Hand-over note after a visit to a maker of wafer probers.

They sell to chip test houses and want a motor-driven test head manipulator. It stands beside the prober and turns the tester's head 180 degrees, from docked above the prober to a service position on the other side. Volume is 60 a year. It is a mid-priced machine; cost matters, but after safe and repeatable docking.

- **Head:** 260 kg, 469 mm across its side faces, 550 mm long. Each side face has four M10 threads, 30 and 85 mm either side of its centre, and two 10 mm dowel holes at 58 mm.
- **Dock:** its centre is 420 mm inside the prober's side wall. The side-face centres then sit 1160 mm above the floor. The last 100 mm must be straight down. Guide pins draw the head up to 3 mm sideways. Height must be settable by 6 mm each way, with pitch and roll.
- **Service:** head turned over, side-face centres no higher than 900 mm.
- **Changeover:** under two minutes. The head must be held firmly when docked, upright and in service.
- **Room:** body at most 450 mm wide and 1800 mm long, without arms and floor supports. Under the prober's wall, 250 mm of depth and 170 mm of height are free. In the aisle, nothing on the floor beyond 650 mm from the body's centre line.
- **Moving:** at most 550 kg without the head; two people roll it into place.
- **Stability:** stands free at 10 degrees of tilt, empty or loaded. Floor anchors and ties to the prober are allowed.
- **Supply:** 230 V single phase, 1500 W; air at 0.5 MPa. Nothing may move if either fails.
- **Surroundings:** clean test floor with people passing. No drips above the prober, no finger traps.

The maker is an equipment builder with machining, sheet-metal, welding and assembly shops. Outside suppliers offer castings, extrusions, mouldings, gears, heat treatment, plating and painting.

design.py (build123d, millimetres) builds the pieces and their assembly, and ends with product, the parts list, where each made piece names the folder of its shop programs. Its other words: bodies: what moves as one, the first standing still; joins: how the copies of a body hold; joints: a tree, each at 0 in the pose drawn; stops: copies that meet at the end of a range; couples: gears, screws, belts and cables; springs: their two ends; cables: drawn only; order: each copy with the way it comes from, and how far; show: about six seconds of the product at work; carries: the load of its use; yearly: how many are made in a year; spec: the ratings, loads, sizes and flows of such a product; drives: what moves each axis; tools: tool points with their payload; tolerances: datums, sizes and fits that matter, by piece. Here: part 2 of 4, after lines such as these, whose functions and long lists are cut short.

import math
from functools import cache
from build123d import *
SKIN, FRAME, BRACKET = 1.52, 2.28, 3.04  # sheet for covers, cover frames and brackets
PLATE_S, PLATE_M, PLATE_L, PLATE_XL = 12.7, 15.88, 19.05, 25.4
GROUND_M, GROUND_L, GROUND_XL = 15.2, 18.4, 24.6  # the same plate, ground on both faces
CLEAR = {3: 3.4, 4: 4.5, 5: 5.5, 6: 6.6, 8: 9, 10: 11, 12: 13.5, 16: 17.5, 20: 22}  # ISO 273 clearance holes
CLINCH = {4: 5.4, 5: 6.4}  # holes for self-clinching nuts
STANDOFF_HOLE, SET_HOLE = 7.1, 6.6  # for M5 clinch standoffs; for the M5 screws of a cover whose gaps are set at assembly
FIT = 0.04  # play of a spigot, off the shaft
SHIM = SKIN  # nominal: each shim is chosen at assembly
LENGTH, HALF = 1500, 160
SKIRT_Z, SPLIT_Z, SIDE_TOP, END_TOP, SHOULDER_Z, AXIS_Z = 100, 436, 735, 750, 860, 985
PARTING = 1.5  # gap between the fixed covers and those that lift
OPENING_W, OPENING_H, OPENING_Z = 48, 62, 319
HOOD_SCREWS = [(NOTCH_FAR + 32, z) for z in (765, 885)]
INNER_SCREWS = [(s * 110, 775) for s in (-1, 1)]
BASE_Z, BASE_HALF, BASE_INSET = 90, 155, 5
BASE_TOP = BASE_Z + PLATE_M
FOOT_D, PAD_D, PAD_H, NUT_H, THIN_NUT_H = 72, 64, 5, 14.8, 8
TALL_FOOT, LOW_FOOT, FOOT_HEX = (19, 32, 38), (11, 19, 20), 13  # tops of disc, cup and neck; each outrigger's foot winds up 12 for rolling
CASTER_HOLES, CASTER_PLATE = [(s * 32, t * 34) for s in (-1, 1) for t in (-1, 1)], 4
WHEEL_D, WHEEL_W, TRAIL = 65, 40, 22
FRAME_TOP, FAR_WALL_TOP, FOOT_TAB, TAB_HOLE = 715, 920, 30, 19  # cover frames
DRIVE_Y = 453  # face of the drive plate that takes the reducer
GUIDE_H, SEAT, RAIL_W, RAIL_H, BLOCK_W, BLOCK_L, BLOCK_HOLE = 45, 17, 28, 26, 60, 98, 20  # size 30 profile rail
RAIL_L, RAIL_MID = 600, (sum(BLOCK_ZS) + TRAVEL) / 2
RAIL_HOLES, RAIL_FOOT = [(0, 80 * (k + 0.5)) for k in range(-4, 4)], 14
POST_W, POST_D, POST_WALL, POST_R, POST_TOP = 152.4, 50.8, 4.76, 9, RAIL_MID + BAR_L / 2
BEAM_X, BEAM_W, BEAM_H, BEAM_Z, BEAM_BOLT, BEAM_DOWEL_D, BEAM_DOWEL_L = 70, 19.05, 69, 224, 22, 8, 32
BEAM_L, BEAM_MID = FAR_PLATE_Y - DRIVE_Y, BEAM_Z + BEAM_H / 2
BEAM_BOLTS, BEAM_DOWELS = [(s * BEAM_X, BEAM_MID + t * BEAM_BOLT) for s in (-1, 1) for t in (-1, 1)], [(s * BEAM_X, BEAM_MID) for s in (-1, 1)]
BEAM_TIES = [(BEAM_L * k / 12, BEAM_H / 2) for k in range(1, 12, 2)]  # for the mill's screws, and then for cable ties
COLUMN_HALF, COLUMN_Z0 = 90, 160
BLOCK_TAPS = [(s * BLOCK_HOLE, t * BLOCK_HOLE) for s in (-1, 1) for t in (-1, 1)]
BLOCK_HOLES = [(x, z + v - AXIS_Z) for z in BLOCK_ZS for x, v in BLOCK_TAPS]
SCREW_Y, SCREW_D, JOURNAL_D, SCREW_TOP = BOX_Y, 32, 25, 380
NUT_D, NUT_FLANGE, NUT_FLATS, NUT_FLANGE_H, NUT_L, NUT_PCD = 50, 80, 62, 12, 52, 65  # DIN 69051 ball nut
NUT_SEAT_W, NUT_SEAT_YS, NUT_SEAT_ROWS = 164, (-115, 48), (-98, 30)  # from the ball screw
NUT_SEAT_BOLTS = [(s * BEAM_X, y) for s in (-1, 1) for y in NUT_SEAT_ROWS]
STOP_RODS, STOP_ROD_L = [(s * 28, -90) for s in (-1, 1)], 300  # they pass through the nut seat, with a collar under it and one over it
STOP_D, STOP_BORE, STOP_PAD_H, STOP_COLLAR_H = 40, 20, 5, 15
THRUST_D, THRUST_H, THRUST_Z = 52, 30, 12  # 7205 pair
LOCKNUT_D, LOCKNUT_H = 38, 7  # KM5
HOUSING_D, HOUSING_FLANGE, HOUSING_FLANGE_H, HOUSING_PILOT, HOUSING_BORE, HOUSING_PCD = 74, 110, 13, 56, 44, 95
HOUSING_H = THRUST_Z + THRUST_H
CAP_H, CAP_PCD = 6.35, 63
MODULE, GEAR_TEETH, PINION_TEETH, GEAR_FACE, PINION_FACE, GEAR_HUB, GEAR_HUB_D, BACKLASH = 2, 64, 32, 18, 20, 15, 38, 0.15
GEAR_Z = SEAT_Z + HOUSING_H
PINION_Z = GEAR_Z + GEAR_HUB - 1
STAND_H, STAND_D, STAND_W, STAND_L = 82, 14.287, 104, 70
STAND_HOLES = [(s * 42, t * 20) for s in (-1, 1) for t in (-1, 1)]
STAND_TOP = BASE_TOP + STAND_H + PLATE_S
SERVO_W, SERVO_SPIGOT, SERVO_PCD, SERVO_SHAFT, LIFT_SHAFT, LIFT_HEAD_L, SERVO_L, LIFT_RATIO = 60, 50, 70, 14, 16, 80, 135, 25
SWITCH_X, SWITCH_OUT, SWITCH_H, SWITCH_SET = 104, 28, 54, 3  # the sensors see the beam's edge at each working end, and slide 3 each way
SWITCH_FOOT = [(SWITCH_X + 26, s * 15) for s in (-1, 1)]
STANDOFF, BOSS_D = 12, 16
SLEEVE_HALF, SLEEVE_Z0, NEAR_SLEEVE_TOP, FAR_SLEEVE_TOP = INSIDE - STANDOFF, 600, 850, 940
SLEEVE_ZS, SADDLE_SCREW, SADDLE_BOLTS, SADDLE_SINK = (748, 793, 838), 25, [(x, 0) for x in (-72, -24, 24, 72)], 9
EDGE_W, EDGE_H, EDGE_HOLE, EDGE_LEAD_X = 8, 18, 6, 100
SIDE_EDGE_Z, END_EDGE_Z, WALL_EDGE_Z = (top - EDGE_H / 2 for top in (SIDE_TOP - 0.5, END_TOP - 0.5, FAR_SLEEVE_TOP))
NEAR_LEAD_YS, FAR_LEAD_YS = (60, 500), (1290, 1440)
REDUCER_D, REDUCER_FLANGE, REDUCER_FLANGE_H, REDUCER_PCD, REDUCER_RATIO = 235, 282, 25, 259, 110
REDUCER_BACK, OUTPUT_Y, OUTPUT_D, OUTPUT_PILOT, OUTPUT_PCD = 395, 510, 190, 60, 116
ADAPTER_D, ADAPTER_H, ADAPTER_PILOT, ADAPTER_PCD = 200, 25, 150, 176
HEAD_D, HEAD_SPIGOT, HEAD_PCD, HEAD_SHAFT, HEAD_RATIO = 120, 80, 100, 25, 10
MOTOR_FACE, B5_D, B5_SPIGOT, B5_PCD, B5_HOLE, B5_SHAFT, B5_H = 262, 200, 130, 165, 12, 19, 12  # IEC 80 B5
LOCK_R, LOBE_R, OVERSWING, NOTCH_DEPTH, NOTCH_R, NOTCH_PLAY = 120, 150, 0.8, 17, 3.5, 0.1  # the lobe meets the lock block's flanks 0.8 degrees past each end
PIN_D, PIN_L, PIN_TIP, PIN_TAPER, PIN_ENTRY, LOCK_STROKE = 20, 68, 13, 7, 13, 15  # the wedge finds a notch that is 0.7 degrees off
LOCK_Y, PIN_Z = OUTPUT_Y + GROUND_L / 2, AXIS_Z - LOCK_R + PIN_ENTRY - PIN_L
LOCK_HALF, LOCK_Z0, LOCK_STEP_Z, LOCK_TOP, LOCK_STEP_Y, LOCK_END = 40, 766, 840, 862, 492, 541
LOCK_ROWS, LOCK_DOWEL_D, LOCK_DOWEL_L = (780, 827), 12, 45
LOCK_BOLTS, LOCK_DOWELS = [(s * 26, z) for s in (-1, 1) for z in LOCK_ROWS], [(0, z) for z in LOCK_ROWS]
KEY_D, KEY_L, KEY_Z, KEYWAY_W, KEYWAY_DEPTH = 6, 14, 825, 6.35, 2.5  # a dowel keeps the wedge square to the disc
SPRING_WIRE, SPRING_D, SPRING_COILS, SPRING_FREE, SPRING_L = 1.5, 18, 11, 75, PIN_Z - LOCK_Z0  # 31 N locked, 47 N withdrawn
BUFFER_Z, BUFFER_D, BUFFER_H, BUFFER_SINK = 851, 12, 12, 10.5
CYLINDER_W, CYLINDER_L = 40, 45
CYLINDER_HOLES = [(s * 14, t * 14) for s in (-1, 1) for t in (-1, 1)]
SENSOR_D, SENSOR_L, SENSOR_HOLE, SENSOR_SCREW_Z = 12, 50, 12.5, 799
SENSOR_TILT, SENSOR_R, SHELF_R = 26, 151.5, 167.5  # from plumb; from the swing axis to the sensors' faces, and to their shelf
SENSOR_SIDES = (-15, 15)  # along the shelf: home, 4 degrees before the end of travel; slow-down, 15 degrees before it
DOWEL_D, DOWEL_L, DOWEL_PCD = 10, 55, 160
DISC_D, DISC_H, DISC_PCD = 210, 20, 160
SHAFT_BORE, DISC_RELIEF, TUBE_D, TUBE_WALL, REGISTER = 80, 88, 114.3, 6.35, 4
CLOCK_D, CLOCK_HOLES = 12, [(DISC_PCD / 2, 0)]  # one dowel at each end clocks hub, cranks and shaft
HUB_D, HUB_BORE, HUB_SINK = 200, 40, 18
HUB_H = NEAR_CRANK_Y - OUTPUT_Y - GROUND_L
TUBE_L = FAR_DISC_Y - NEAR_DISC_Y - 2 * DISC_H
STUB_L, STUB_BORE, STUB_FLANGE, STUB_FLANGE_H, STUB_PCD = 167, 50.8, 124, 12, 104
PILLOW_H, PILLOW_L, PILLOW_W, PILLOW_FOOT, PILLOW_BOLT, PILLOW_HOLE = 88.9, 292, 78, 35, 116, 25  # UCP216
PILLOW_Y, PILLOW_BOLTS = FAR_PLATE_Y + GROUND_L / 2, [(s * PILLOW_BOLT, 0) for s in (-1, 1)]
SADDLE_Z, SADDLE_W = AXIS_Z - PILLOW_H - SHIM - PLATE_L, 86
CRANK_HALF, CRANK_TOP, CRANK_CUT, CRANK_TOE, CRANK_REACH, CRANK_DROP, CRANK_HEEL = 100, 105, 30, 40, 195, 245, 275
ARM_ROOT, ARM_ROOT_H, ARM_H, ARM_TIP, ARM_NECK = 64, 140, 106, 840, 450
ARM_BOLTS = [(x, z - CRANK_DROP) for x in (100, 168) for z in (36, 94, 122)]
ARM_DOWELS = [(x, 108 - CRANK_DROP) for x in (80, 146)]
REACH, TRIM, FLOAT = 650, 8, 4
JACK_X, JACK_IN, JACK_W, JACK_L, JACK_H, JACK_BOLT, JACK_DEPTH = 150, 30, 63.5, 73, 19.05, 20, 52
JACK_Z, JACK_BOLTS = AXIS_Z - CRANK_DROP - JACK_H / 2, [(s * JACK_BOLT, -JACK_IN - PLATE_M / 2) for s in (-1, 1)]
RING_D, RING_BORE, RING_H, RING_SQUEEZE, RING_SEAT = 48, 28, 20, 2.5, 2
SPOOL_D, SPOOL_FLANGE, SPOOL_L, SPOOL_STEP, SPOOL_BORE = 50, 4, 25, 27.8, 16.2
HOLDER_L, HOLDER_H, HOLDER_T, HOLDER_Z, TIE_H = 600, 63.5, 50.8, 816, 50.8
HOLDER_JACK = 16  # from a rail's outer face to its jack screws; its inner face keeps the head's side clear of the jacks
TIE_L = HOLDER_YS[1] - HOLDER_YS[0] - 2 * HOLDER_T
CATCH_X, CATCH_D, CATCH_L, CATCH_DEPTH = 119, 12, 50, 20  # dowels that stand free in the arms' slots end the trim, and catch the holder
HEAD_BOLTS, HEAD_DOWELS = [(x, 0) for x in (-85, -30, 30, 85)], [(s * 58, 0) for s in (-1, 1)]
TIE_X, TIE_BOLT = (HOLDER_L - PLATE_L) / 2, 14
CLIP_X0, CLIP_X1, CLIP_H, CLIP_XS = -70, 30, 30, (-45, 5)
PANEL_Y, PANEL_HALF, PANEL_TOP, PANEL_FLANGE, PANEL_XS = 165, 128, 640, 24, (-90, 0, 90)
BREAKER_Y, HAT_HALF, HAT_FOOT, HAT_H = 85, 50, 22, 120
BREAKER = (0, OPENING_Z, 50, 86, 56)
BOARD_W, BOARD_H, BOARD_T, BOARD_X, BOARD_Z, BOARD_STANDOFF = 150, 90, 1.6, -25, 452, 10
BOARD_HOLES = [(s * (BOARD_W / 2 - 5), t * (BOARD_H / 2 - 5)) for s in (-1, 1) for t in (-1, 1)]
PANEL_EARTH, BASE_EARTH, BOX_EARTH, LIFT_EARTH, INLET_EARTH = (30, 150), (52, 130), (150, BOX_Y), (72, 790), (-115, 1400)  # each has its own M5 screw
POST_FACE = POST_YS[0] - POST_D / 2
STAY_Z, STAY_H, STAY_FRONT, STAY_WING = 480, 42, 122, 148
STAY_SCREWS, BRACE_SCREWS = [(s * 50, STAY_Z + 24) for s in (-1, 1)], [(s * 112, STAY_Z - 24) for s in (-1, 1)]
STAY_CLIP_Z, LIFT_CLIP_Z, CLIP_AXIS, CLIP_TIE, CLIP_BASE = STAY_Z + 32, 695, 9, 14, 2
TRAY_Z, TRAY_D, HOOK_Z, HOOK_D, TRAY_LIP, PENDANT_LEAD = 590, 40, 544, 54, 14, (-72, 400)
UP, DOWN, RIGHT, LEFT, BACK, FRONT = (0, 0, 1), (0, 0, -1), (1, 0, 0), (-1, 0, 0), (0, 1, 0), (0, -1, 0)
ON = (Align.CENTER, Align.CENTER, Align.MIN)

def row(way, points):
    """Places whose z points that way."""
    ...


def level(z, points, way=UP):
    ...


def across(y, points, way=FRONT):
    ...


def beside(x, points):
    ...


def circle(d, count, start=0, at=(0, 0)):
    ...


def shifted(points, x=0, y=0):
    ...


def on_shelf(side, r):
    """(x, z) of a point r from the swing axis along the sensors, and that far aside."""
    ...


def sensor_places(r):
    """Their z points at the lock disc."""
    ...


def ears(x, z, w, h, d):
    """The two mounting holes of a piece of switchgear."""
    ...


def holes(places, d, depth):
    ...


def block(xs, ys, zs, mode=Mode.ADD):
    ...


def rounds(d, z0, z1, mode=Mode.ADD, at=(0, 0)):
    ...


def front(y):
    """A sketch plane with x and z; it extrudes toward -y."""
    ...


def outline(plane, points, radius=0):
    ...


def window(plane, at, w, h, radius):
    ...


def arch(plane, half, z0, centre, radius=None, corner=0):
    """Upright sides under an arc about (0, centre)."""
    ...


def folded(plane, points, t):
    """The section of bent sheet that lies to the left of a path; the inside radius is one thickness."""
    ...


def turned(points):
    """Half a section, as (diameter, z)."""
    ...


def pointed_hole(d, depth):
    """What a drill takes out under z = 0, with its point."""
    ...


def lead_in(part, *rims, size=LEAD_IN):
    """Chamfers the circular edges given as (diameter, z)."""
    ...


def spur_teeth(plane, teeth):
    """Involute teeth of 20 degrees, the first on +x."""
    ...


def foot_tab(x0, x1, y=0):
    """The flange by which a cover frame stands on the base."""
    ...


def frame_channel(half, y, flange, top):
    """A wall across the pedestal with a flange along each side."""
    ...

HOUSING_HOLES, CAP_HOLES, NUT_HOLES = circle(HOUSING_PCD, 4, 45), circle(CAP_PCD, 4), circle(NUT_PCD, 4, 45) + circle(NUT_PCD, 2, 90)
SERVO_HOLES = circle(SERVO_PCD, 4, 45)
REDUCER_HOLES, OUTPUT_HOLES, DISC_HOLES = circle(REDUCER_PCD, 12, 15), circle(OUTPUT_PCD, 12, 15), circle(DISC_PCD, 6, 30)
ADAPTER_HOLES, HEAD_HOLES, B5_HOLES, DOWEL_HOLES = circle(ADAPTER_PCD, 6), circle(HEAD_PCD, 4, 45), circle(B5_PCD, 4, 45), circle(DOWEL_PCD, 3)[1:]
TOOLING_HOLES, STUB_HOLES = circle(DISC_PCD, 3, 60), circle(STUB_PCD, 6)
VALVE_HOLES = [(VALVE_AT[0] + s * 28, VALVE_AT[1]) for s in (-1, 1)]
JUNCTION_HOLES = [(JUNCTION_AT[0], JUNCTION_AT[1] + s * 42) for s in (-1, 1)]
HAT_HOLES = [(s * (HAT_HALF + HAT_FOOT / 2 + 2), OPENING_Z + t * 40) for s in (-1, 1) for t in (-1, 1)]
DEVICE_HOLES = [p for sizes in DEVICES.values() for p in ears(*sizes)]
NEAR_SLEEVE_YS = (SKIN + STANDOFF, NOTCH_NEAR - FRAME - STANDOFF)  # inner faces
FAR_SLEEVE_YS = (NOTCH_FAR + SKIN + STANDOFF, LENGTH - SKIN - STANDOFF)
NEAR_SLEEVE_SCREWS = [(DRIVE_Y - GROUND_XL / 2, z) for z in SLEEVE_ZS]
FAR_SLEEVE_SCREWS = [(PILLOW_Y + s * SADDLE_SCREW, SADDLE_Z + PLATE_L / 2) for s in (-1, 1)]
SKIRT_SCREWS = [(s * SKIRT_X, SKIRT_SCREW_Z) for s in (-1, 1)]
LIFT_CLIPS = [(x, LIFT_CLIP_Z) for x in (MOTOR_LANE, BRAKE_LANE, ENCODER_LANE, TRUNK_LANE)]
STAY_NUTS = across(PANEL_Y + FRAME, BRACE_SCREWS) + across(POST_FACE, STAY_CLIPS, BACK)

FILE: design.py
def sleeve(side, ys, top, screws, standoffs, leads, notched=False):
    """Half of the inner skirt that shuts the gap under a raised cover and carries that cover."""
    x, y0, y1 = side * (SLEEVE_HALF + SKIN), ys[0] - SKIN, ys[1] + SKIN
    with BuildPart() as p:
        extrude(folded(Plane.XY.offset(SLEEVE_Z0), [(side * PARTING, y0), (x, y0), (x, y1), (side * PARTING, y1)][::side], SKIN), top - SLEEVE_Z0, dir=UP)
        if notched:  # the pillow block's foot can be shifted through it
            extrude(window(Plane.YZ, (PILLOW_Y, top), SADDLE_W, 2 * (top - SADDLE_Z - PLATE_L), 3), HALF, both=True, mode=Mode.SUBTRACT)
        holes(beside(x, screws), CLEAR[6], SKIN)
        for places, d in ((standoffs, STANDOFF_HOLE), (leads, EDGE_HOLE)):
            holes([q * Pos(0, 0, SKIN) for q in places if q.position.X * side > 0], d, SKIN)
    return p.part


NEAR_STANDOFFS = across(NEAR_SLEEVE_YS[0], SKIRT_SCREWS) + across(NEAR_SLEEVE_YS[1], INNER_SCREWS, BACK)
FAR_STANDOFFS = across(FAR_SLEEVE_YS[1], SKIRT_SCREWS, BACK) + [q for s in (-1, 1) for q in beside(s * SLEEVE_HALF, HOOD_SCREWS)]
END_LEADS, FACE_LEADS, WALL_LEADS = ([(s * EDGE_LEAD_X, z) for s in (-1, 1)] for z in (END_EDGE_Z, SIDE_EDGE_Z, WALL_EDGE_Z))
NEAR_LEADS, FAR_LEADS = ([q for s in (-1, 1) for q in beside(s * SLEEVE_HALF, [(y, SIDE_EDGE_Z) for y in ys])] for ys in (NEAR_LEAD_YS, FAR_LEAD_YS))
NEAR_LEADS += across(NEAR_SLEEVE_YS[0], END_LEADS) + across(NEAR_SLEEVE_YS[1], FACE_LEADS, BACK)
FAR_LEADS += across(FAR_SLEEVE_YS[1], END_LEADS, BACK) + across(FAR_SLEEVE_YS[0], WALL_LEADS)


def make_near_right_sleeve():
    return sleeve(1, NEAR_SLEEVE_YS, NEAR_SLEEVE_TOP, NEAR_SLEEVE_SCREWS, NEAR_STANDOFFS, NEAR_LEADS)


def make_near_left_sleeve():
    return sleeve(-1, NEAR_SLEEVE_YS, NEAR_SLEEVE_TOP, NEAR_SLEEVE_SCREWS, NEAR_STANDOFFS, NEAR_LEADS)


def make_far_right_sleeve():
    return sleeve(1, FAR_SLEEVE_YS, FAR_SLEEVE_TOP, FAR_SLEEVE_SCREWS, FAR_STANDOFFS, FAR_LEADS, notched=True)


def make_far_left_sleeve():
    return sleeve(-1, FAR_SLEEVE_YS, FAR_SLEEVE_TOP, FAR_SLEEVE_SCREWS, FAR_STANDOFFS, FAR_LEADS, notched=True)


# ================================================================ lifting frame: finished pieces, screwed and dowelled together
def frame_holes(t):
    """For the guide blocks and the beams; both plates have their origin on the swing axis."""
    holes(level(t, BLOCK_HOLES), CLEAR[8], t)
    holes(level(t, shifted(BEAM_BOLTS, 0, -AXIS_Z)), CLEAR[10], t)
    holes(level(t, shifted(BEAM_DOWELS, 0, -AXIS_Z)), BEAM_DOWEL_D, t)


def make_drive_plate():
    """z = 0 is the reducer's face."""
    low, waist, hip = COLUMN_Z0 - AXIS_Z, 610 - AXIS_Z, 715 - AXIS_Z
    with BuildPart() as p:
        with BuildSketch():
            with BuildLine():
                Polyline((-SLEEVE_HALF, 0), (-SLEEVE_HALF, hip), (-COLUMN_HALF, waist), (-COLUMN_HALF, low),
                         (COLUMN_HALF, low), (COLUMN_HALF, waist), (SLEEVE_HALF, hip), (SLEEVE_HALF, 0))
                ThreePointArc((SLEEVE_HALF, 0), (0, SLEEVE_HALF), (-SLEEVE_HALF, 0))
            make_face()
            with Locations((0, 410 - AXIS_Z)):
                RectangleRounded(100, 190, 30, mode=Mode.SUBTRACT)
            with Locations((0, 690 - AXIS_Z)):
                RectangleRounded(100, 130, 30, mode=Mode.SUBTRACT)
            Circle(REDUCER_D / 2, mode=Mode.SUBTRACT)
        extrude(amount=GROUND_XL)
        frame_holes(GROUND_XL)
        holes(level(GROUND_XL, REDUCER_HOLES), 12, GROUND_XL)
        holes(level(GROUND_XL, shifted(LOCK_BOLTS, 0, -AXIS_Z)), CLEAR[12], GROUND_XL)
        holes(level(GROUND_XL, shifted(LOCK_DOWELS, 0, -AXIS_Z)), LOCK_DOWEL_D, GROUND_XL)
        holes(level(GROUND_XL, shifted(VALVE_HOLES + JUNCTION_HOLES + LIFT_CLIPS + [LIFT_EARTH], 0, -AXIS_Z)), 5, GROUND_XL)
        for s in (-1, 1):
            holes(beside(s * SLEEVE_HALF, [(z - AXIS_Z, GROUND_XL / 2) for z in SLEEVE_ZS]), 6, 16)
    return p.part


def make_far_plate():
    low, top = COLUMN_Z0 - AXIS_Z, SADDLE_Z - AXIS_Z
    with BuildPart() as p:
        with BuildSketch():
            with Locations((0, low)):
                Rectangle(2 * COLUMN_HALF, top - low, align=(Align.CENTER, Align.MIN))
            with Locations((0, 410 - AXIS_Z), (0, 730 - AXIS_Z)):
                RectangleRounded(100, 190, 30, mode=Mode.SUBTRACT)
        extrude(amount=GROUND_L)
        frame_holes(GROUND_L)
        holes(row(BACK, [(x, top, GROUND_L / 2) for x, y in SADDLE_BOLTS]), 8, 20)
    return p.part


def make_block_shim():
    """Takes up what the lifting frame's length and the rails' distance differ by, so that the guide blocks run unstrained."""
    with BuildPart() as p:
        extrude(window(Plane.XY, (0, 0), BLOCK_W, BLOCK_W, 2), SHIM)
        holes(level(SHIM, BLOCK_TAPS), CLEAR[8], SHIM)
    return p.part


def make_pillow_shim():
    """Brings the pillow block onto the reducer's axis."""
    with BuildPart() as p:
        extrude(window(Plane.XY, (0, 0), PILLOW_L, PILLOW_W, 10), SHIM)
        holes(level(SHIM, PILLOW_BOLTS), CLEAR[20], SHIM)
    return p.part


def make_beam():
    """Its ends are square to its lower edge, z = 0, on which the nut seat lies; y = 0 is the drive plate."""
    with BuildPart() as p:
        block((-BEAM_W / 2, BEAM_W / 2), (0, BEAM_L), (0, BEAM_H))
        for y, way in ((0, FRONT), (BEAM_L, BACK)):
            holes(across(y, [(0, BEAM_H / 2 + s * BEAM_BOLT) for s in (-1, 1)], way), 10, 26)
            with Locations(*across(y, [(0, BEAM_H / 2)], way)):
                add(pointed_hole(BEAM_DOWEL_D, BEAM_DOWEL_L / 2 + 2), mode=Mode.SUBTRACT)
        holes(level(0, [(0, SCREW_Y - DRIVE_Y + y) for y in NUT_SEAT_ROWS], DOWN), 10, 22)
        holes(beside(BEAM_W / 2, BEAM_TIES), CLEAR[6], BEAM_W)
    return p.part


def make_nut_seat():
    y0, y1 = NUT_SEAT_YS
    with BuildPart() as p:
        extrude(window(Plane.XY, (0, (y0 + y1) / 2), NUT_SEAT_W, y1 - y0, 5), GROUND_L)
        holes([Pos(0, 0, GROUND_L)], NUT_D + 1, GROUND_L)  # the nut finds its place on a trial stroke
        holes(level(GROUND_L, NUT_HOLES), CLEAR[8], GROUND_L)
        holes(level(GROUND_L, NUT_SEAT_BOLTS), CLEAR[10], GROUND_L)
        holes(level(GROUND_L, STOP_RODS), STOP_BORE, GROUND_L)
    return p.part


def make_saddle():
    with BuildPart() as p:
        extrude(window(Plane.XY, (0, 0), 2 * SLEEVE_HALF, SADDLE_W, 4), PLATE_L)
        holes(level(PLATE_L, PILLOW_BOLTS), 20, PLATE_L)
        holes(level(PLATE_L, SADDLE_BOLTS), CLEAR[8], PLATE_L)
        holes(level(PLATE_L, SADDLE_BOLTS), 15, SADDLE_SINK)
        for s in (-1, 1):
            holes(beside(s * SLEEVE_HALF, [(t * SADDLE_SCREW, PLATE_L / 2) for t in (-1, 1)]), 6, 16)
    return p.part


# ================================================================ lift drive
def make_bearing_housing():
    pilot = HOUSING_PILOT - FIT
    with BuildPart() as p:
        revolve(turned([(HOUSING_BORE, -5), (pilot, -5), (pilot, 0), (HOUSING_FLANGE, 0), (HOUSING_FLANGE, HOUSING_FLANGE_H), (HOUSING_D, HOUSING_FLANGE_H),
                        (HOUSING_D, HOUSING_H - 0.2), (THRUST_D, HOUSING_H - 0.2), (THRUST_D, THRUST_Z), (HOUSING_BORE, THRUST_Z)]), Axis.Z)
        lead_in(p, (pilot, -5), (THRUST_D, HOUSING_H - 0.2))
        holes(level(HOUSING_FLANGE_H, HOUSING_HOLES), CLEAR[8], HOUSING_FLANGE_H)
        holes(level(HOUSING_H - 0.2, CAP_HOLES), 5, 14)
    return p.part


def make_bearing_cap():
    with BuildPart() as p:
        revolve(turned([(HOUSING_BORE, 0), (HOUSING_D, 0), (HOUSING_D, CAP_H), (HOUSING_BORE, CAP_H)]), Axis.Z)
        holes(level(CAP_H, CAP_HOLES), CLEAR[5], CAP_H)
    return p.part


GEAR_KEY, PINION_KEY = (8, 15.8), (5, 10.3)  # DIN 6885 keyways: width, and depth from the axis


def make_screw_gear():
    top = GEAR_HUB + GEAR_FACE
    with BuildPart() as p:
        extrude(spur_teeth(Plane.XY.offset(GEAR_HUB), GEAR_TEETH), GEAR_FACE, dir=UP)
        rounds(GEAR_HUB_D, 0, GEAR_HUB)
        holes([Pos(0, 0, top)], JOURNAL_D, top)
        block((0, GEAR_KEY[1]), (-GEAR_KEY[0] / 2, GEAR_KEY[0] / 2), (0, top), Mode.SUBTRACT)
        holes(level(top, HOUSING_HOLES), 15, GEAR_FACE)  # the key reaches the housing's screws through these
    return p.part


def make_lift_pinion():
    with BuildPart() as p:
        extrude(spur_teeth(Plane.XY, PINION_TEETH), PINION_FACE, dir=UP)
        holes([Pos(0, 0, PINION_FACE)], LIFT_SHAFT, PINION_FACE)
        block((0, PINION_KEY[1]), (-PINION_KEY[0] / 2, PINION_KEY[0] / 2), (0, PINION_FACE), Mode.SUBTRACT)
    return p.part


def make_motor_plate():
    with BuildPart() as p:
        extrude(window(Plane.XY, (0, 0), STAND_W, STAND_L, 5), PLATE_S)
        holes([Pos(0, 0, PLATE_S)], SERVO_SPIGOT, PLATE_S)
        holes(level(PLATE_S, STAND_HOLES), CLEAR[8], PLATE_S)
        holes(level(0, SERVO_HOLES, DOWN), CLEAR[5], PLATE_S)
        holes(level(0, SERVO_HOLES, DOWN), 10, 5.5)
    return p.part


def make_motor_pillar():
    with BuildPart() as p:
        rounds(STAND_D, 0, STAND_H)
        holes([Pos(0, 0, STAND_H)], CLEAR[8], STAND_H)
    return p.part


def make_switch_bracket():
    """y = 0 is the deck frame's face, z = 0 the sensor's axis."""
    tip = SWITCH_FOOT[0][0] + 10
    with BuildPart() as p:
        extrude(folded(Plane.XY, [(tip, 0), (SWITCH_X, 0), (SWITCH_X, -SWITCH_OUT - 15)], BRACKET), SWITCH_H / 2, both=True)
        holes(row(LEFT, [(SWITCH_X, -SWITCH_OUT, 0)]), SENSOR_HOLE, BRACKET)
        with BuildSketch(front(0)):
            with Locations(*SWITCH_FOOT):
                SlotCenterToCenter(2 * SWITCH_SET, CLEAR[5], rotation=90)
        extrude(amount=BRACKET, mode=Mode.SUBTRACT)
    return p.part


# ================================================================ swing drive; z runs along the axis, away from the motor
def make_motor_adapter():
    pilot = ADAPTER_PILOT - FIT
    with BuildPart() as p:
        revolve(turned([(HEAD_SPIGOT, 0), (ADAPTER_D, 0), (ADAPTER_D, ADAPTER_H), (pilot, ADAPTER_H), (pilot, ADAPTER_H + 4), (HEAD_SPIGOT, ADAPTER_H + 4)]), Axis.Z)
        lead_in(p, (pilot, ADAPTER_H + 4), (HEAD_SPIGOT, 0))
        holes(level(ADAPTER_H, ADAPTER_HOLES), CLEAR[8], ADAPTER_H)
        holes(level(ADAPTER_H + 4, HEAD_HOLES), CLEAR[8], ADAPTER_H + 4)
        holes(level(ADAPTER_H + 4, HEAD_HOLES), 15, 11)
    return p.part


def wedge(depth):
    """Half the width of the lock pin's nose, that far behind its tip."""
    return PIN_TIP / 2 + depth * math.tan(math.radians(PIN_TAPER))


def lock_notch(stock=0):
    """The notch on +x; stock is left on its flanks and its floor."""
    half = lambda r: wedge(r - LOCK_R + PIN_ENTRY) + NOTCH_PLAY / 2 - stock
    floor, mouth = LOCK_R - NOTCH_DEPTH + stock, LOCK_R + 10
    return outline(Plane.XY, [(mouth, half(mouth)), (floor, half(floor)), (floor, -half(floor)), (mouth, -half(mouth))], NOTCH_R)


def lock_disc(stock):
    """stock is left in the notches."""
    flank = Rot(0, 0, OVERSWING) * Pos(LOCK_HALF, 0)  # at the stop it lies flat on the lock block
    low, high = ((flank * Pos(0, -y)).position for y in (LOBE_R, 0))
    notch = lock_notch(stock)
    with BuildPart() as p:
        with BuildSketch() as s:
            Circle(LOBE_R)
            Polygon((low.X, low.Y), (LOBE_R, low.Y), (LOBE_R, -low.Y), (low.X, -low.Y), (high.X, 0), align=None, mode=Mode.INTERSECT)
            Circle(LOCK_R)
            fillet([v for v in s.vertices() if abs(math.hypot(v.X, v.Y) - LOCK_R) < 0.01 and v.X > 0], 6)
            with PolarLocations(0, 3, 90, 270):
                add(notch, mode=Mode.SUBTRACT)
            Circle(OUTPUT_PILOT / 2 + 0.5, mode=Mode.SUBTRACT)
        extrude(amount=GROUND_L)
        holes(level(GROUND_L, OUTPUT_HOLES), CLEAR[12], GROUND_L)
        holes(level(GROUND_L, DOWEL_HOLES), DOWEL_D, GROUND_L)
        holes(level(GROUND_L, TOOLING_HOLES), CLEAR[6], GROUND_L)  # for the mill's screws
    return p.part


def make_lock_disc():
    """Seen from the motor, with the lobe toward +x and the notches at the other three quarters."""
    return lock_disc(0)


def make_hub():
    pilot, spigot, low, top = OUTPUT_PILOT - FIT, SHAFT_BORE - FIT, -GROUND_L - 6, HUB_H + GROUND_M + REGISTER
    with BuildPart() as p:
        revolve(turned([(HUB_BORE, low), (pilot, low), (pilot, 0), (HUB_D, 0), (HUB_D, HUB_H), (spigot, HUB_H), (spigot, top), (HUB_BORE, top)]), Axis.Z)
        lead_in(p, (pilot, low), (spigot, top), (HUB_D, 0), (HUB_D, HUB_H))
        holes(level(HUB_H, OUTPUT_HOLES), CLEAR[12], HUB_H)
        holes(level(HUB_H, OUTPUT_HOLES), 20, HUB_SINK)
        holes(level(HUB_H, DISC_HOLES), 16, HUB_H)
        holes(level(HUB_H, DOWEL_HOLES), DOWEL_D, HUB_H)
        holes(level(HUB_H, CLOCK_HOLES), CLOCK_D, HUB_H)
    return p.part


def make_lock_block():
    """Guides the pin, and its flanks are the swing's stops. y = 0 is the pin's axis, z = 0 the floor."""
    y0, step, y1 = DRIVE_Y - LOCK_Y, LOCK_STEP_Y - LOCK_Y, LOCK_END - LOCK_Y
    with BuildPart() as p:
        block((-LOCK_HALF, LOCK_HALF), (y0, y1), (LOCK_Z0, LOCK_TOP))
        block((-LOCK_HALF, LOCK_HALF), (y0, step), (LOCK_STEP_Z, LOCK_TOP), Mode.SUBTRACT)  # clears the reducer's flange and its screws
        holes([Pos(0, 0, LOCK_TOP)], PIN_D, LOCK_TOP - LOCK_Z0)
        holes(across(y1, [(0, KEY_Z)], BACK), KEY_D, y1)
        holes(across(y0, LOCK_BOLTS), 12, 31)
        holes(across(y0, LOCK_DOWELS), LOCK_DOWEL_D, 22)
        holes(level(LOCK_Z0, CYLINDER_HOLES, DOWN), 5, 14)
        for s in (-1, 1):
            holes(beside(s * LOCK_HALF, [(0, BUFFER_Z)]), BUFFER_D + 2, BUFFER_SINK)
            holes(beside(s * LOCK_HALF, [(0, BUFFER_Z)]), 4, BUFFER_SINK + 10)
            holes(beside(s * LOCK_HALF, [(t * 10, SENSOR_SCREW_Z) for t in (-1, 1)]), 5, 10)
    return p.part


def make_lock_pin():
    """Its flats bear on the notch over their whole face; they are too steep to be pushed out, and free at once when it is drawn."""
    with BuildPart() as p:
        rounds(PIN_D - FIT, 0, PIN_L)
        lead_in(p, (PIN_D - FIT, PIN_L), (PIN_D - FIT, 0))
        extrude(outline(Plane.XZ, [(-wedge(0), PIN_L), (-wedge(PIN_L), 0), (wedge(PIN_L), 0), (wedge(0), PIN_L)]), PIN_D, both=True, mode=Mode.INTERSECT)
        with BuildSketch(front(PIN_D / 2)):
            with Locations((0, KEY_Z - PIN_Z + LOCK_STROKE / 2)):
                SlotCenterToCenter(LOCK_STROKE + 2, KEYWAY_W, rotation=90)
        extrude(amount=KEYWAY_DEPTH, mode=Mode.SUBTRACT)
        holes(level(0, [(0, 0)], DOWN), 8, 18)
    return p.part


def make_lock_spring():
    """Sends the pin into its notch and keeps it there, without air or current."""
    with BuildPart() as p:
        rounds(SPRING_D, 0, SPRING_L)
        Hole(SPRING_D / 2 - SPRING_WIRE)
    return p.part


def make_sensor_bracket():
    """x = 0 is the swing axis, z = 0 the floor."""
    x, z = tip = on_shelf(SENSOR_SIDES[1] + 16, SHELF_R)
    knee = z - (x - LOCK_HALF) * math.tan(math.radians(SENSOR_TILT))
    with BuildPart() as p:
        extrude(folded(Plane.XZ, [tip, (LOCK_HALF, knee), (LOCK_HALF, SENSOR_SCREW_Z - 10)], BRACKET), 19, both=True)
        holes(sensor_places(SHELF_R), SENSOR_HOLE, BRACKET)
        holes(beside(LOCK_HALF + BRACKET, [(t * 10, SENSOR_SCREW_Z) for t in (-1, 1)]), CLEAR[5], BRACKET)
    return p.part


# ================================================================ shaft, cranks, arms and head holder
def make_shaft_disc():
    register = TUBE_D - 2 * TUBE_WALL - 0.4
    with BuildPart() as p:
        revolve(turned([(SHAFT_BORE, 0), (DISC_D, 0), (DISC_D, DISC_H), (register, DISC_H), (register, DISC_H + REGISTER),
                        (DISC_RELIEF, DISC_H + REGISTER), (DISC_RELIEF, DISC_H), (SHAFT_BORE, DISC_H)]), Axis.Z)
        lead_in(p, (DISC_D, DISC_H), size=2)
        lead_in(p, (SHAFT_BORE, 0), (register, DISC_H + REGISTER))
        holes(level(DISC_H, DISC_HOLES), CLEAR[16], DISC_H)
        holes(level(DISC_H, CLOCK_HOLES), CLOCK_D, DISC_H)
    return p.part


def make_shaft_tube():
    with BuildPart() as p:
        rounds(TUBE_D, 0, TUBE_L)
        holes([Pos(0, 0, TUBE_L)], TUBE_D - 2 * TUBE_WALL, TUBE_L)
    return p.part

def make_stub_shaft():
    """z = 0 lies on the far crank; the spigot centres the crank on the shaft disc."""
    d, low = SHAFT_BORE - FIT, -GROUND_M - REGISTER
    with BuildPart() as p:
        revolve(turned([(STUB_BORE, low), (d, low), (d, 0), (STUB_FLANGE, 0), (STUB_FLANGE, STUB_FLANGE_H), (d, STUB_FLANGE_H), (d, STUB_L), (STUB_BORE, STUB_L)]), Axis.Z)
        lead_in(p, (d, low), (d, STUB_L))
        holes(level(STUB_FLANGE_H, STUB_HOLES), CLEAR[10], STUB_FLANGE_H)
    return p.part


def make_crank():
    h, cut, knee = CRANK_HALF, CRANK_CUT, ARM_ROOT_H - CRANK_DROP
    with BuildPart() as p:
        extrude(outline(Plane.XY, [(-h, CRANK_TOP - cut), (-h, CRANK_TOE - CRANK_HEEL), (CRANK_TOE - h, -CRANK_HEEL), (h - CRANK_TOE, -CRANK_HEEL),
                                   (h - CRANK_TOE + CRANK_HEEL - CRANK_DROP, -CRANK_DROP), (CRANK_REACH, -CRANK_DROP), (CRANK_REACH, knee),
                                   (h, knee + CRANK_REACH - h), (h, CRANK_TOP - cut), (h - cut, CRANK_TOP), (cut - h, CRANK_TOP)], 5), GROUND_M, dir=UP)
        holes([Pos(0, 0, GROUND_M)], SHAFT_BORE, GROUND_M)
        holes(level(GROUND_M, DISC_HOLES), CLEAR[16], GROUND_M)
        holes(level(GROUND_M, TOOLING_HOLES), CLEAR[6], GROUND_M)  # under the disc
        holes(level(GROUND_M, STUB_HOLES), 10, GROUND_M)
        holes(level(GROUND_M, CLOCK_HOLES), CLOCK_D, GROUND_M)
        holes(level(GROUND_M, ARM_BOLTS), 12, GROUND_M)
        holes(level(GROUND_M, ARM_DOWELS), DOWEL_D, GROUND_M)
        holes(row(BACK, [(x, CRANK_TOP, GROUND_M / 2) for x in CLIP_XS]), 5, 11)
    return p.part


def make_arm():
    low, mid = -CRANK_DROP, HOLDER_Z - AXIS_Z
    with BuildPart() as p:
        extrude(outline(Plane.XY, [(ARM_ROOT, low), (ARM_TIP, low), (ARM_TIP, low + ARM_H), (ARM_NECK, low + ARM_H),
                                   (CRANK_REACH, low + ARM_ROOT_H), (ARM_ROOT, low + ARM_ROOT_H)], 5), PLATE_M, dir=UP)
        with BuildSketch():
            with Locations((REACH, mid)):
                SlotCenterToCenter(2 * (CATCH_X + FLOAT), CATCH_D + 2 * TRIM)
        extrude(amount=PLATE_M, mode=Mode.SUBTRACT)
        holes(level(PLATE_M, ARM_BOLTS), CLEAR[12], PLATE_M)
        holes(level(PLATE_M, ARM_DOWELS), DOWEL_D, PLATE_M)
        holes(row(FRONT, [(REACH + s * JACK_X + t * JACK_BOLT, low, PLATE_M / 2) for s in (-1, 1) for t in (-1, 1)]), 8, 21)
    return p.part


def make_holder_rail():
    """z = 0 faces the arm, through whose slot the head is dowelled and screwed on."""
    with BuildPart() as p:
        Box(HOLDER_L, HOLDER_H, HOLDER_T, align=ON)
        ties = [(s * TIE_X, t * TIE_BOLT) for s in (-1, 1) for t in (-1, 1)]
        holes(level(0, ties, DOWN), CLEAR[8], HOLDER_T)
        holes(level(0, ties, DOWN), 15, 9)
        holes(level(0, HEAD_BOLTS, DOWN), CLEAR[10], HOLDER_T)
        holes(level(0, HEAD_BOLTS, DOWN), 18, 11)
        holes(level(0, HEAD_DOWELS, DOWN), DOWEL_D, HOLDER_T)
        holes(level(0, [(s * CATCH_X, 0) for s in (-1, 1)], DOWN), CATCH_D, CATCH_DEPTH + 2)
        holes(row(FRONT, [(s * JACK_X, -HOLDER_H / 2, HOLDER_JACK) for s in (-1, 1)]), 16, JACK_DEPTH)
    return p.part


def make_holder_tie():
    with BuildPart() as p:
        Box(PLATE_L, TIE_L, TIE_H)
        for way in (FRONT, BACK):
            holes(across(way[1] * TIE_L / 2, [(0, t * TIE_BOLT) for t in (-1, 1)], way), 8, 25)
    return p.part


def make_jack_block():
    """About the jack screw; it is screwed to the arm's edge, and looks up when the head is docked."""
    y0 = -JACK_IN - PLATE_M
    with BuildPart() as p:
        block((-JACK_W / 2, JACK_W / 2), (y0, y0 + JACK_L), (-JACK_H / 2, JACK_H / 2))
        holes(level(JACK_H / 2, JACK_BOLTS), CLEAR[8], JACK_H)
        Hole(RING_BORE / 2)
        holes([Pos(0, 0, JACK_H / 2), *level(-JACK_H / 2, [(0, 0)], DOWN)], RING_D + 0.5, RING_SEAT)
    return p.part


def make_jack_sleeve():
    """Two of them squeeze the rubber rings until their ends meet, and the jack screw turns in them. z = 0 lies on the ring."""
    neck = RING_BORE - 2 * FLOAT
    with BuildPart() as p:
        revolve(turned([(SPOOL_BORE, -SPOOL_L), (neck, -SPOOL_L), (neck, -RING_SEAT), (SPOOL_STEP, -RING_SEAT), (SPOOL_STEP, 0),
                        (SPOOL_D, 0), (SPOOL_D, SPOOL_FLANGE), (SPOOL_BORE, SPOOL_FLANGE)]), Axis.Z)
    return p.part


def make_cable_bracket():
    """On the far crank; the tester's cable is tied to it. y = 0 is the crank's inner face."""
    y = GROUND_M + 6
    with BuildPart() as p:
        extrude(folded(Plane.YZ.offset(CLIP_X0), [(0, 0), (y, 0), (y, CLIP_H)], FRAME), CLIP_X1 - CLIP_X0, dir=RIGHT)
        fillet(p.edges().filter_by(Axis.Y).group_by(Axis.Z)[-1], 8)
        for x in CLIP_XS:
            extrude(window(front(y), (x, CLIP_H - 10), 12, 4, 1.5), FRAME, mode=Mode.SUBTRACT)
        holes(level(FRAME, [(x, GROUND_M / 2) for x in CLIP_XS]), CLEAR[5], FRAME)
    return p.part


# ================================================================ electrics
def make_electrical_plate():
    with BuildPart() as p:
        frame_channel(PANEL_HALF, 0, PANEL_FLANGE, PANEL_TOP)
        foot_tab(12 - PANEL_HALF, PANEL_HALF - 12)
        holes(level(BASE_TOP + FRAME, [(x, TAB_HOLE) for x in PANEL_XS]), CLEAR[6], FRAME)
        holes(across(0, DEVICE_HOLES + HAT_HOLES), CLINCH[4], FRAME)
        holes(across(0, [PANEL_EARTH]), CLINCH[5], FRAME)
        holes(across(0, BRACE_SCREWS), SET_HOLE, FRAME)
        holes(across(0, shifted(BOARD_HOLES, BOARD_X, BOARD_Z)), 4.2, FRAME)  # M3 clinch standoffs
    return p.part


def make_cable_stay():
    """Braces the electrical plate on the near post, and holds the fixed ends of the six loops."""
    y0, y1, low, top = PANEL_Y + FRAME + BRACKET, POST_FACE, STAY_Z - STAY_H, STAY_Z + STAY_H
    with BuildPart() as p:
        extrude(folded(Plane.YZ, [(y0, low), (y0, STAY_Z), (y1, STAY_Z), (y1, top)], BRACKET), POST_W / 2, both=True)
        extrude(window(front(y0), (0, low + 16), 2 * STAY_FRONT, 32, 3), BRACKET)
        extrude(window(front(y1), (0, top - 16), 2 * STAY_WING, 32, 3), BRACKET)
        holes(across(y1, STAY_SCREWS, BACK), SET_HOLE, BRACKET)
        holes(STAY_NUTS, CLINCH[5], BRACKET)
    return p.part


def make_breaker_bracket():
    y, tip = BREAKER_Y - PANEL_Y, HAT_HALF + HAT_FOOT
    path = [(-tip, -FRAME), (-HAT_HALF, -FRAME), (-HAT_HALF, y), (HAT_HALF, y), (HAT_HALF, -FRAME), (tip, -FRAME)]
    with BuildPart() as p:
        extrude(folded(Plane.XY, path, FRAME), HAT_H / 2, both=True)
        holes(across(-FRAME, shifted(HAT_HOLES, 0, -OPENING_Z)), CLEAR[4], FRAME)
        holes(across(y, shifted(ears(*BREAKER), 0, -OPENING_Z)), CLINCH[4], FRAME)
    return p.part


def make_pendant_holder():
    """A tray for the pendant, and under it a hook for its lead. y = 0 is the end panel's face, z = 0 the floor."""
    with BuildPart() as p:
        extrude(folded(Plane.YZ, [(0, TRAY_Z - 25), (0, TRAY_Z), (-TRAY_D, TRAY_Z), (-TRAY_D, TRAY_Z + TRAY_LIP)], FRAME), 85, both=True)
        block((-62, 66), (-HOOK_D, -37), (TRAY_Z - 5, TRAY_Z + TRAY_LIP + 1), Mode.SUBTRACT)  # clears the buttons
        extrude(folded(Plane.YZ, [(-HOOK_D, HOOK_Z + TRAY_LIP), (-HOOK_D, HOOK_Z), (0, HOOK_Z), (0, TRAY_Z - 10)], FRAME), 45, both=True)
    return p.part


def make_interlock_board():
    with BuildPart() as p:
        Box(BOARD_W, BOARD_H, BOARD_T, align=ON)
        holes(level(BOARD_T, BOARD_HOLES), 3.2, BOARD_T)
    return p.part


# ================================================================ bought parts
def hexagon(flats, z0, z1, mode=Mode.ADD):
    with BuildSketch(Plane.XY.offset(z0)) as s:
        RegularPolygon(flats / 2, 6, major_radius=False)
    extrude(s.sketch, z1 - z0, mode=mode)


@cache
def make_cap_screw(d, length):
    """ISO 4762."""
    head, key = {4: (7, 3), 5: (8.5, 4), 6: (10, 5), 8: (13, 6), 10: (16, 8), 12: (18, 10), 16: (24, 14), 20: (30, 17)}[d]
    with BuildPart() as p:
        revolve(turned([(0, -length), (d - 1, -length), (d, 0.5 - length), (d, 0), (head, 0), (head, 0.9 * d), (head - 0.2 * d, d), (0, d)]), Axis.Z)
        hexagon(key, 0.45 * d, d, Mode.SUBTRACT)
    return p.part


@cache
def make_button_screw(d, length):
    """ISO 7380."""
    head, high, key = {3: (5.7, 1.65, 2), 4: (7.6, 2.2, 2.5), 5: (9.5, 2.75, 3), 6: (10.5, 3.3, 4)}[d]
    with BuildPart() as p:
        with BuildSketch(Plane.XZ):
            with BuildLine():
                Polyline((0.38 * d, high), (0, high), (0, -length), (d / 2, -length), (d / 2, 0), (head / 2, 0), (head / 2, 0.15 * high))
                RadiusArc((head / 2, 0.15 * high), (0.38 * d, high), -0.6 * head)
            make_face()
        revolve(axis=Axis.Z)
        hexagon(key, 0.4 * high, high, Mode.SUBTRACT)
    return p.part


@cache
def make_jack_screw():
    """ISO 4017 M16 x 120."""
    with BuildPart() as p:
        hexagon(24, 0, 10)
        rounds(16, -120, 0)
    return p.part


@cache
def make_stop_rod():
    with BuildPart() as p:
        rounds(16, -STOP_ROD_L, 0)
    return p.part


@cache
def make_stop_collar():
    """Slit, and drawn shut on its thread by a screw of its own."""
    with BuildPart() as p:
        add(make_ring(16, STOP_D, STOP_COLLAR_H))
        block((-0.8, 0.8), (-STOP_D, 0), (0, STOP_COLLAR_H), Mode.SUBTRACT)
        with Locations(Pos(0, -13.5, STOP_COLLAR_H / 2) * Rot(0, 90, 0)):
            Cylinder(3, 10)
    return p.part


@cache
def make_sleeve_boss():
    """z = 0 is the sleeve's inner face."""
    with BuildPart() as p:
        revolve(turned([(5, 0), (STANDOFF_HOLE - 0.1, 0), (STANDOFF_HOLE - 0.1, SKIN), (BOSS_D, SKIN), (BOSS_D, STANDOFF), (5, STANDOFF)]), Axis.Z)
    return p.part


@cache
def make_safety_edge(length):
    """It runs along x with its lip toward -y; z = 0 is its adhesive back."""
    with BuildPart() as p:
        Box(length, EDGE_H, EDGE_W, align=ON)
        fillet(p.edges().filter_by(Axis.X).group_by(Axis.Y)[0], 2.5)
    return p.part


@cache
def make_nut(d, flats, high):
    with BuildPart() as p:
        hexagon(flats, 0, high)
        holes([Pos(0, 0, high)], d, high)
    return p.part


@cache
def make_ring(bore, outside, high):
    """A washer, spacer, standoff or bearing ring."""
    with BuildPart() as p:
        rounds(outside, 0, high)
        holes([Pos(0, 0, high)], bore, high)
    return p.part


@cache
def make_clinch_nut(d):
    shank, body = CLINCH[d], {4: 7.9, 5: 8.7}[d]
    with BuildPart() as p:
        revolve(turned([(d, -0.9), (shank, -0.9), (shank, 0), (body, 0), (body, 2), (d, 2)]), Axis.Z)
    return p.part


@cache
def make_dowel(d, length):
    with BuildPart() as p:
        rounds(d, 0, length)
        lead_in(p, (d, 0), (d, length), size=d / 10)
    return p.part


@cache
def make_locknut():
    with BuildPart() as p:
        add(make_ring(JOURNAL_D, LOCKNUT_D, LOCKNUT_H))
        with PolarLocations(LOCKNUT_D / 2, 4):
            Box(4, 5, LOCKNUT_H, align=ON, mode=Mode.SUBTRACT)
    return p.part


@cache
def make_cable_clip():
    """A mount with its tie; the cable runs along y, over the screw."""
    with BuildPart() as p:
        block((-6, 6), (-6, CLIP_TIE - 2.5), (0, CLIP_BASE))
        extrude(arch(front(CLIP_TIE + 2.5), 6, 0, CLIP_AXIS), 5, dir=FRONT)
        holes(across(CLIP_TIE - 2.5, [(0, CLIP_AXIS)]), 8.4, 5)
        holes([Pos(0, 0, CLIP_BASE)], CLEAR[5], CLIP_BASE)
    return p.part


@cache
def make_levelling_foot(top, disc, cup, neck):
    with BuildPart() as p:
        revolve(turned([(0, 0), (FOOT_D, 0), (FOOT_D, disc), (46, disc + 1), (42, disc + 3), (42, cup), (24, cup), (24, neck), (16, neck),
                        (16, top - 1.5), (13, top), (0, top)]), Axis.Z)
        fillet([e for e in p.edges().filter_by(GeomType.CIRCLE) if e.radius > FOOT_D / 2 - 1 and e.arc_center.Z > 1], 4)
        hexagon(24, neck, neck + FOOT_HEX)
        if cup - disc > 10:  # the set screws that keep the stud's ball in its cup
            for turn in range(45, 360, 90):
                with Locations(Rot(0, 0, turn) * Pos(26, 0, cup - 5) * Rot(0, 90, 0)):
                    add(make_set_screw(6, 8))
    return p.part


@cache
def make_foot_pad():
    with BuildPart() as p:
        rounds(PAD_D, 0, PAD_H)
    return p.part


@cache
def make_caster_plate():
    with BuildPart() as p:
        extrude(window(Plane.XY.offset(BASE_Z - CASTER_PLATE), (0, 0), 82, 88, 8), CASTER_PLATE)
        rounds(62, 78, BASE_Z - CASTER_PLATE)
        rounds(14, 70, 78)
        rounds(22, 68, 71.9)
        holes(level(BASE_Z, CASTER_HOLES), CLEAR[6], CASTER_PLATE)
    return p.part


@cache
def make_caster_fork():
    axle, cheek = WHEEL_D / 2, WHEEL_W / 2 + 1
    with BuildPart() as p:
        with BuildSketch(Plane.YZ.offset(cheek)):
            with BuildLine():
                Polyline((TRAIL + 10, axle + 2), (18, 73), (-18, 73))
                Spline((-18, 73), (-10, 46), (TRAIL - 4, axle - 10))
                RadiusArc((TRAIL - 4, axle - 10), (TRAIL + 10, axle + 2), -10.5)
            make_face()
        extrude(amount=3, dir=RIGHT)
        mirror(about=Plane.YZ)
        rounds(60, 72, 77.95)
        holes([Pos(0, 0, 78)], 14.1, 6)
        with Locations(Pos(0, TRAIL, axle) * Rot(0, 90, 0)):
            Cylinder(5, 2 * cheek + 13)
    return p.part


@cache
def make_caster_wheel():
    with BuildPart() as p:
        Cylinder(WHEEL_D / 2, WHEEL_W)
        fillet(p.edges().filter_by(GeomType.CIRCLE), 6)
        Cylinder(13, WHEEL_W + 1.8)
        Hole(5.05)
    return p.part


@cache
def make_guide_rail():
    with BuildPart() as p:
        Box(RAIL_W, RAIL_L, RAIL_H, align=ON)
        for s in (-1, 1):
            block((s * (RAIL_W / 2 - 3), s * RAIL_W), (-RAIL_L, RAIL_L), (10, 18), Mode.SUBTRACT)
        holes(level(RAIL_H, RAIL_HOLES), CLEAR[8], RAIL_H)
        holes(level(RAIL_H, RAIL_HOLES), 14, RAIL_H - RAIL_FOOT)
    return p.part


@cache
def make_guide_block():
    play = 0.03
    with BuildPart() as p:
        block((-BLOCK_W / 2, BLOCK_W / 2), (-BLOCK_L / 2, BLOCK_L / 2), (6, GUIDE_H))
        block((-RAIL_W / 2 - play, RAIL_W / 2 + play), (-BLOCK_L, BLOCK_L), (0, RAIL_H + play), Mode.SUBTRACT)
        for s in (-1, 1):
            block((s * (RAIL_W / 2 - 3 + play), s * RAIL_W), (-BLOCK_L / 2, BLOCK_L / 2), (10 + play, 18 - play))
        holes(level(GUIDE_H, BLOCK_TAPS), 8, 13)
    return p.part


@cache
def make_ball_screw():
    """z = 0 is the top of its bearings; the ball track is left plain."""
    shoulder = GEAR_HUB + GEAR_FACE
    with BuildPart() as p:
        rounds(JOURNAL_D, -THRUST_H - LOCKNUT_H - 3, 0)
        rounds(JOURNAL_D - FIT / 2, 0, shoulder)
        rounds(SCREW_D, shoulder, SCREW_TOP - GEAR_Z)
        block((0, GEAR_KEY[1] - 0.3), (-GEAR_KEY[0] / 2, GEAR_KEY[0] / 2), (4, shoulder - 4))
    return p.part


@cache
def make_ball_nut():
    with BuildPart() as p:
        rounds(NUT_FLANGE, -NUT_FLANGE_H, 0)
        block((-NUT_FLATS / 2, NUT_FLATS / 2), (-NUT_FLANGE, NUT_FLANGE), (-NUT_FLANGE_H, 0), Mode.INTERSECT)
        rounds(NUT_D, 0, NUT_L - NUT_FLANGE_H)
        Hole(SCREW_D / 2 + 0.04)
        holes(level(0, NUT_HOLES), CLEAR[8], NUT_FLANGE_H)
    return p.part


@cache
def make_lift_gearhead():
    """z = 0 is its output face, which looks down."""
    with BuildPart() as p:
        extrude(window(Plane.XY, (0, 0), SERVO_W, SERVO_W, 4), LIFT_HEAD_L)
        rounds(SERVO_SPIGOT - FIT, -5, 0)
        rounds(22.1, -5, LIFT_HEAD_L, Mode.SUBTRACT)
        rounds(34.1, 25, 50, Mode.SUBTRACT)
        holes([Pos(0, 0, LIFT_HEAD_L)], SERVO_SPIGOT, 4)
        holes(level(0, SERVO_HOLES, DOWN), 5, 12)
        holes(level(LIFT_HEAD_L, SERVO_HOLES), 5, 12)
    return p.part


@cache
def make_lift_gearhead_output():
    end = PINION_Z - STAND_TOP
    with BuildPart() as p:
        rounds(34, 25.05, 37)
        rounds(22, end + PINION_FACE, 26)
        rounds(LIFT_SHAFT - FIT / 2, end + 0.5, end + PINION_FACE)
        block((0, PINION_KEY[1] - 0.3), (-PINION_KEY[0] / 2, PINION_KEY[0] / 2), (end + 2, end + PINION_FACE - 2))
        holes(level(end, [(0, 0)], DOWN), 5, 14)
    return p.part


@cache
def make_lift_gearhead_input():
    with BuildPart() as p:
        rounds(34, 37.5, 49.95)
        rounds(22, 49, LIFT_HEAD_L - 5)
        holes([Pos(0, 0, LIFT_HEAD_L)], SERVO_SHAFT, 31)
        block((0, 9.3), (-2.5, 2.5), (LIFT_HEAD_L - 31, LIFT_HEAD_L), Mode.SUBTRACT)
    return p.part


@cache
def make_lift_motor():
    with BuildPart() as p:
        extrude(window(Plane.XY, (0, 0), SERVO_W, SERVO_W, 4), 7)
        with BuildSketch(Plane.XY.offset(7)) as s:
            Rectangle(SERVO_W, SERVO_W)
            chamfer(s.vertices(), 17.5)
        extrude(amount=SERVO_L - 7)
        rounds(SERVO_SPIGOT - FIT, -3, 0)
        rounds(SERVO_SHAFT + 0.1, -3, 20, Mode.SUBTRACT)
        rounds(32.1, 20, 70, Mode.SUBTRACT)
        holes(level(7, SERVO_HOLES), CLEAR[5], 7)
    return p.part


@cache
def make_lift_rotor():
    with BuildPart() as p:
        rounds(SERVO_SHAFT - FIT / 2, -30, 21)
        block((0, 9), (-2.5, 2.5), (-28, -8))
        rounds(32, 20.05, 69.95)
    return p.part


REDUCER_L = OUTPUT_Y - REDUCER_BACK
FLANGE_AT = DRIVE_Y - REDUCER_BACK


@cache
def make_reducer_case():
    """Pin ring, main bearings and lip seal; z = 0 is the input face."""
    with BuildPart() as p:
        rounds(REDUCER_D - 2 * FIT, 0, REDUCER_L - 8)
        rounds(REDUCER_FLANGE, FLANGE_AT, FLANGE_AT + REDUCER_FLANGE_H)
        lead_in(p, (REDUCER_D - 2 * FIT, 0), size=1.5)
        rounds(ADAPTER_PILOT, 0, 5, Mode.SUBTRACT)
        rounds(50.1, 0, 40, Mode.SUBTRACT)
        rounds(OUTPUT_D + 16.1, 40, 85, Mode.SUBTRACT)
        rounds(OUTPUT_D + 0.1, 85, REDUCER_L, Mode.SUBTRACT)
        holes(level(FLANGE_AT + REDUCER_FLANGE_H, REDUCER_HOLES), CLEAR[12], REDUCER_FLANGE_H)
        holes(level(0, ADAPTER_HOLES, DOWN), 8, 20)
    return p.part


@cache
def make_reducer_output():
    """The carrier with its two lobed discs and rollers, drawn as one."""
    with BuildPart() as p:
        rounds(OUTPUT_D + 16, 40.05, 84.95)
        rounds(OUTPUT_D, 84, REDUCER_L)
        rounds(62.1, 40, 80, Mode.SUBTRACT)
        holes([Pos(0, 0, REDUCER_L)], OUTPUT_PILOT, 8)
        holes(level(REDUCER_L, OUTPUT_HOLES), 12, 26)
    return p.part


@cache
def make_reducer_input():
    with BuildPart() as p:
        rounds(50, 6, 41)
        rounds(62, 40.05, 79.95)
        rounds(HEAD_SHAFT, 6, 36, Mode.SUBTRACT)
        block((0, GEAR_KEY[1]), (-GEAR_KEY[0] / 2, GEAR_KEY[0] / 2), (6, 36), Mode.SUBTRACT)
    return p.part


HEAD_L = REDUCER_BACK - ADAPTER_H - MOTOR_FACE


@cache
def make_swing_gearhead():
    """z = 0 is the IEC 80 B5 face."""
    with BuildPart() as p:
        rounds(B5_D, 0, 15)
        rounds(HEAD_D, 15, HEAD_L)
        rounds(HEAD_SPIGOT - FIT, HEAD_L, HEAD_L + 6)
        rounds(B5_SPIGOT, 0, 4, Mode.SUBTRACT)
        rounds(40.1, 0, HEAD_L + 6, Mode.SUBTRACT)
        rounds(70.1, 45, 80, Mode.SUBTRACT)
        holes(level(0, B5_HOLES, DOWN), 10, 15)
        holes(level(HEAD_L, HEAD_HOLES), 8, 16)
    return p.part


@cache
def make_swing_gearhead_output():
    end = HEAD_L + ADAPTER_H + 34
    with BuildPart() as p:
        rounds(70, 60.5, 79.95)
        rounds(40, 79, HEAD_L + 8)
        rounds(HEAD_SHAFT - FIT / 2, HEAD_L, end)
        block((0, GEAR_KEY[1] - 0.3), (-GEAR_KEY[0] / 2, GEAR_KEY[0] / 2), (end - 40, end - 2))
    return p.part


@cache
def make_swing_gearhead_input():
    with BuildPart() as p:
        rounds(40, 5, 46)
        rounds(70, 45.05, 60)
        rounds(B5_SHAFT, 5, 42, Mode.SUBTRACT)
        block((0, 12.3), (-3, 3), (5, 42), Mode.SUBTRACT)
    return p.part


@cache
def make_swing_motor():
    """Flange, finned stator, brake, encoder and terminal box; z = 0 is the flange's face, -y is up."""
    with BuildPart() as p:
        rounds(B5_D, -B5_H, 0)
        rounds(B5_SPIGOT - FIT, 0, 3.5)
        rounds(128, -200, -B5_H)
        with Locations((0, 0, -195)):
            with PolarLocations(67, 20, 9):
                Box(14, 4, 135, align=ON)
        rounds(150, -280, -200)
        rounds(62, -320, -280)
        block((-42, 42), (-122, -55), (-175, -85))
        rounds(25.1, -300, 4, Mode.SUBTRACT)
        rounds(72.5, -170, -80, Mode.SUBTRACT)
        holes(level(0, B5_HOLES), B5_HOLE, B5_H)
    return p.part


@cache
def make_swing_rotor():
    with BuildPart() as p:
        rounds(25, -299.95, 0)
        rounds(72, -169.95, -80.05)
        rounds(B5_SHAFT - FIT / 2, 0, 40)
        block((0, 12), (-3, 3), (6, 38))
    return p.part


@cache
def make_pillow_block():
    """About the shaft: y along it."""
    with BuildPart() as p:
        extrude(window(Plane.XY.offset(-PILLOW_H), (0, 0), PILLOW_L, PILLOW_W, 10), PILLOW_FOOT)
        extrude(arch(Plane.XZ, 86, -PILLOW_H, 0), 26, both=True)
        with Locations(Rot(90, 0, 0)):
            Cylinder(56.05, PILLOW_W, mode=Mode.SUBTRACT)
            Cylinder(62.05, 30.1, mode=Mode.SUBTRACT)
        holes(level(PILLOW_FOOT - PILLOW_H, PILLOW_BOLTS), PILLOW_HOLE, PILLOW_FOOT)
    return p.part


COLLAR_R, COLLAR_Z = 52, 35
COLLAR_WAYS = [Vector(x, y) for x, y in circle(2, 3, 210)[:2]]
COLLAR_SCREWS = [Plane(origin=way * COLLAR_R + Vector(0, 0, COLLAR_Z), z_dir=way).location for way in COLLAR_WAYS]


@cache
def make_pillow_insert():
    with BuildPart() as p:
        rounds(2 * COLLAR_R, -33.3, 49.3)
        Cylinder(56, 44)
        Cylinder(62, 30)
        Hole(SHAFT_BORE / 2)
        holes(COLLAR_SCREWS, 12, 14)
    return p.part


@cache
def make_set_screw(d, length):
    """ISO 4026."""
    with BuildPart() as p:
        revolve(turned([(0, -length), (0.7 * d, -length), (d, 0.15 * d - length), (d, 0), (0, 0)]), Axis.Z)
        hexagon(d / 2, -0.4 * length, 0, Mode.SUBTRACT)
    return p.part


@cache
def make_lock_cylinder():
    with BuildPart() as p:
        extrude(window(Plane.XY, (0, 0), CYLINDER_W, CYLINDER_W, 3), -CYLINDER_L)
        rounds(25, -35, -10, Mode.SUBTRACT)
        rounds(12.1, -10, 0, Mode.SUBTRACT)
        holes(level(0, CYLINDER_HOLES), CLEAR[5], CYLINDER_L)
    return p.part


@cache
def make_lock_piston():
    with BuildPart() as p:
        rounds(24.9, LOCK_STROKE - 35, -10)
        rounds(12, -15, SPRING_L)
        rounds(8, SPRING_L, SPRING_L + 12)
    return p.part


@cache
def make_buffer():
    with BuildPart() as p:
        rounds(BUFFER_D, 0, BUFFER_H)
        rounds(4, -6, 0)
    return p.part
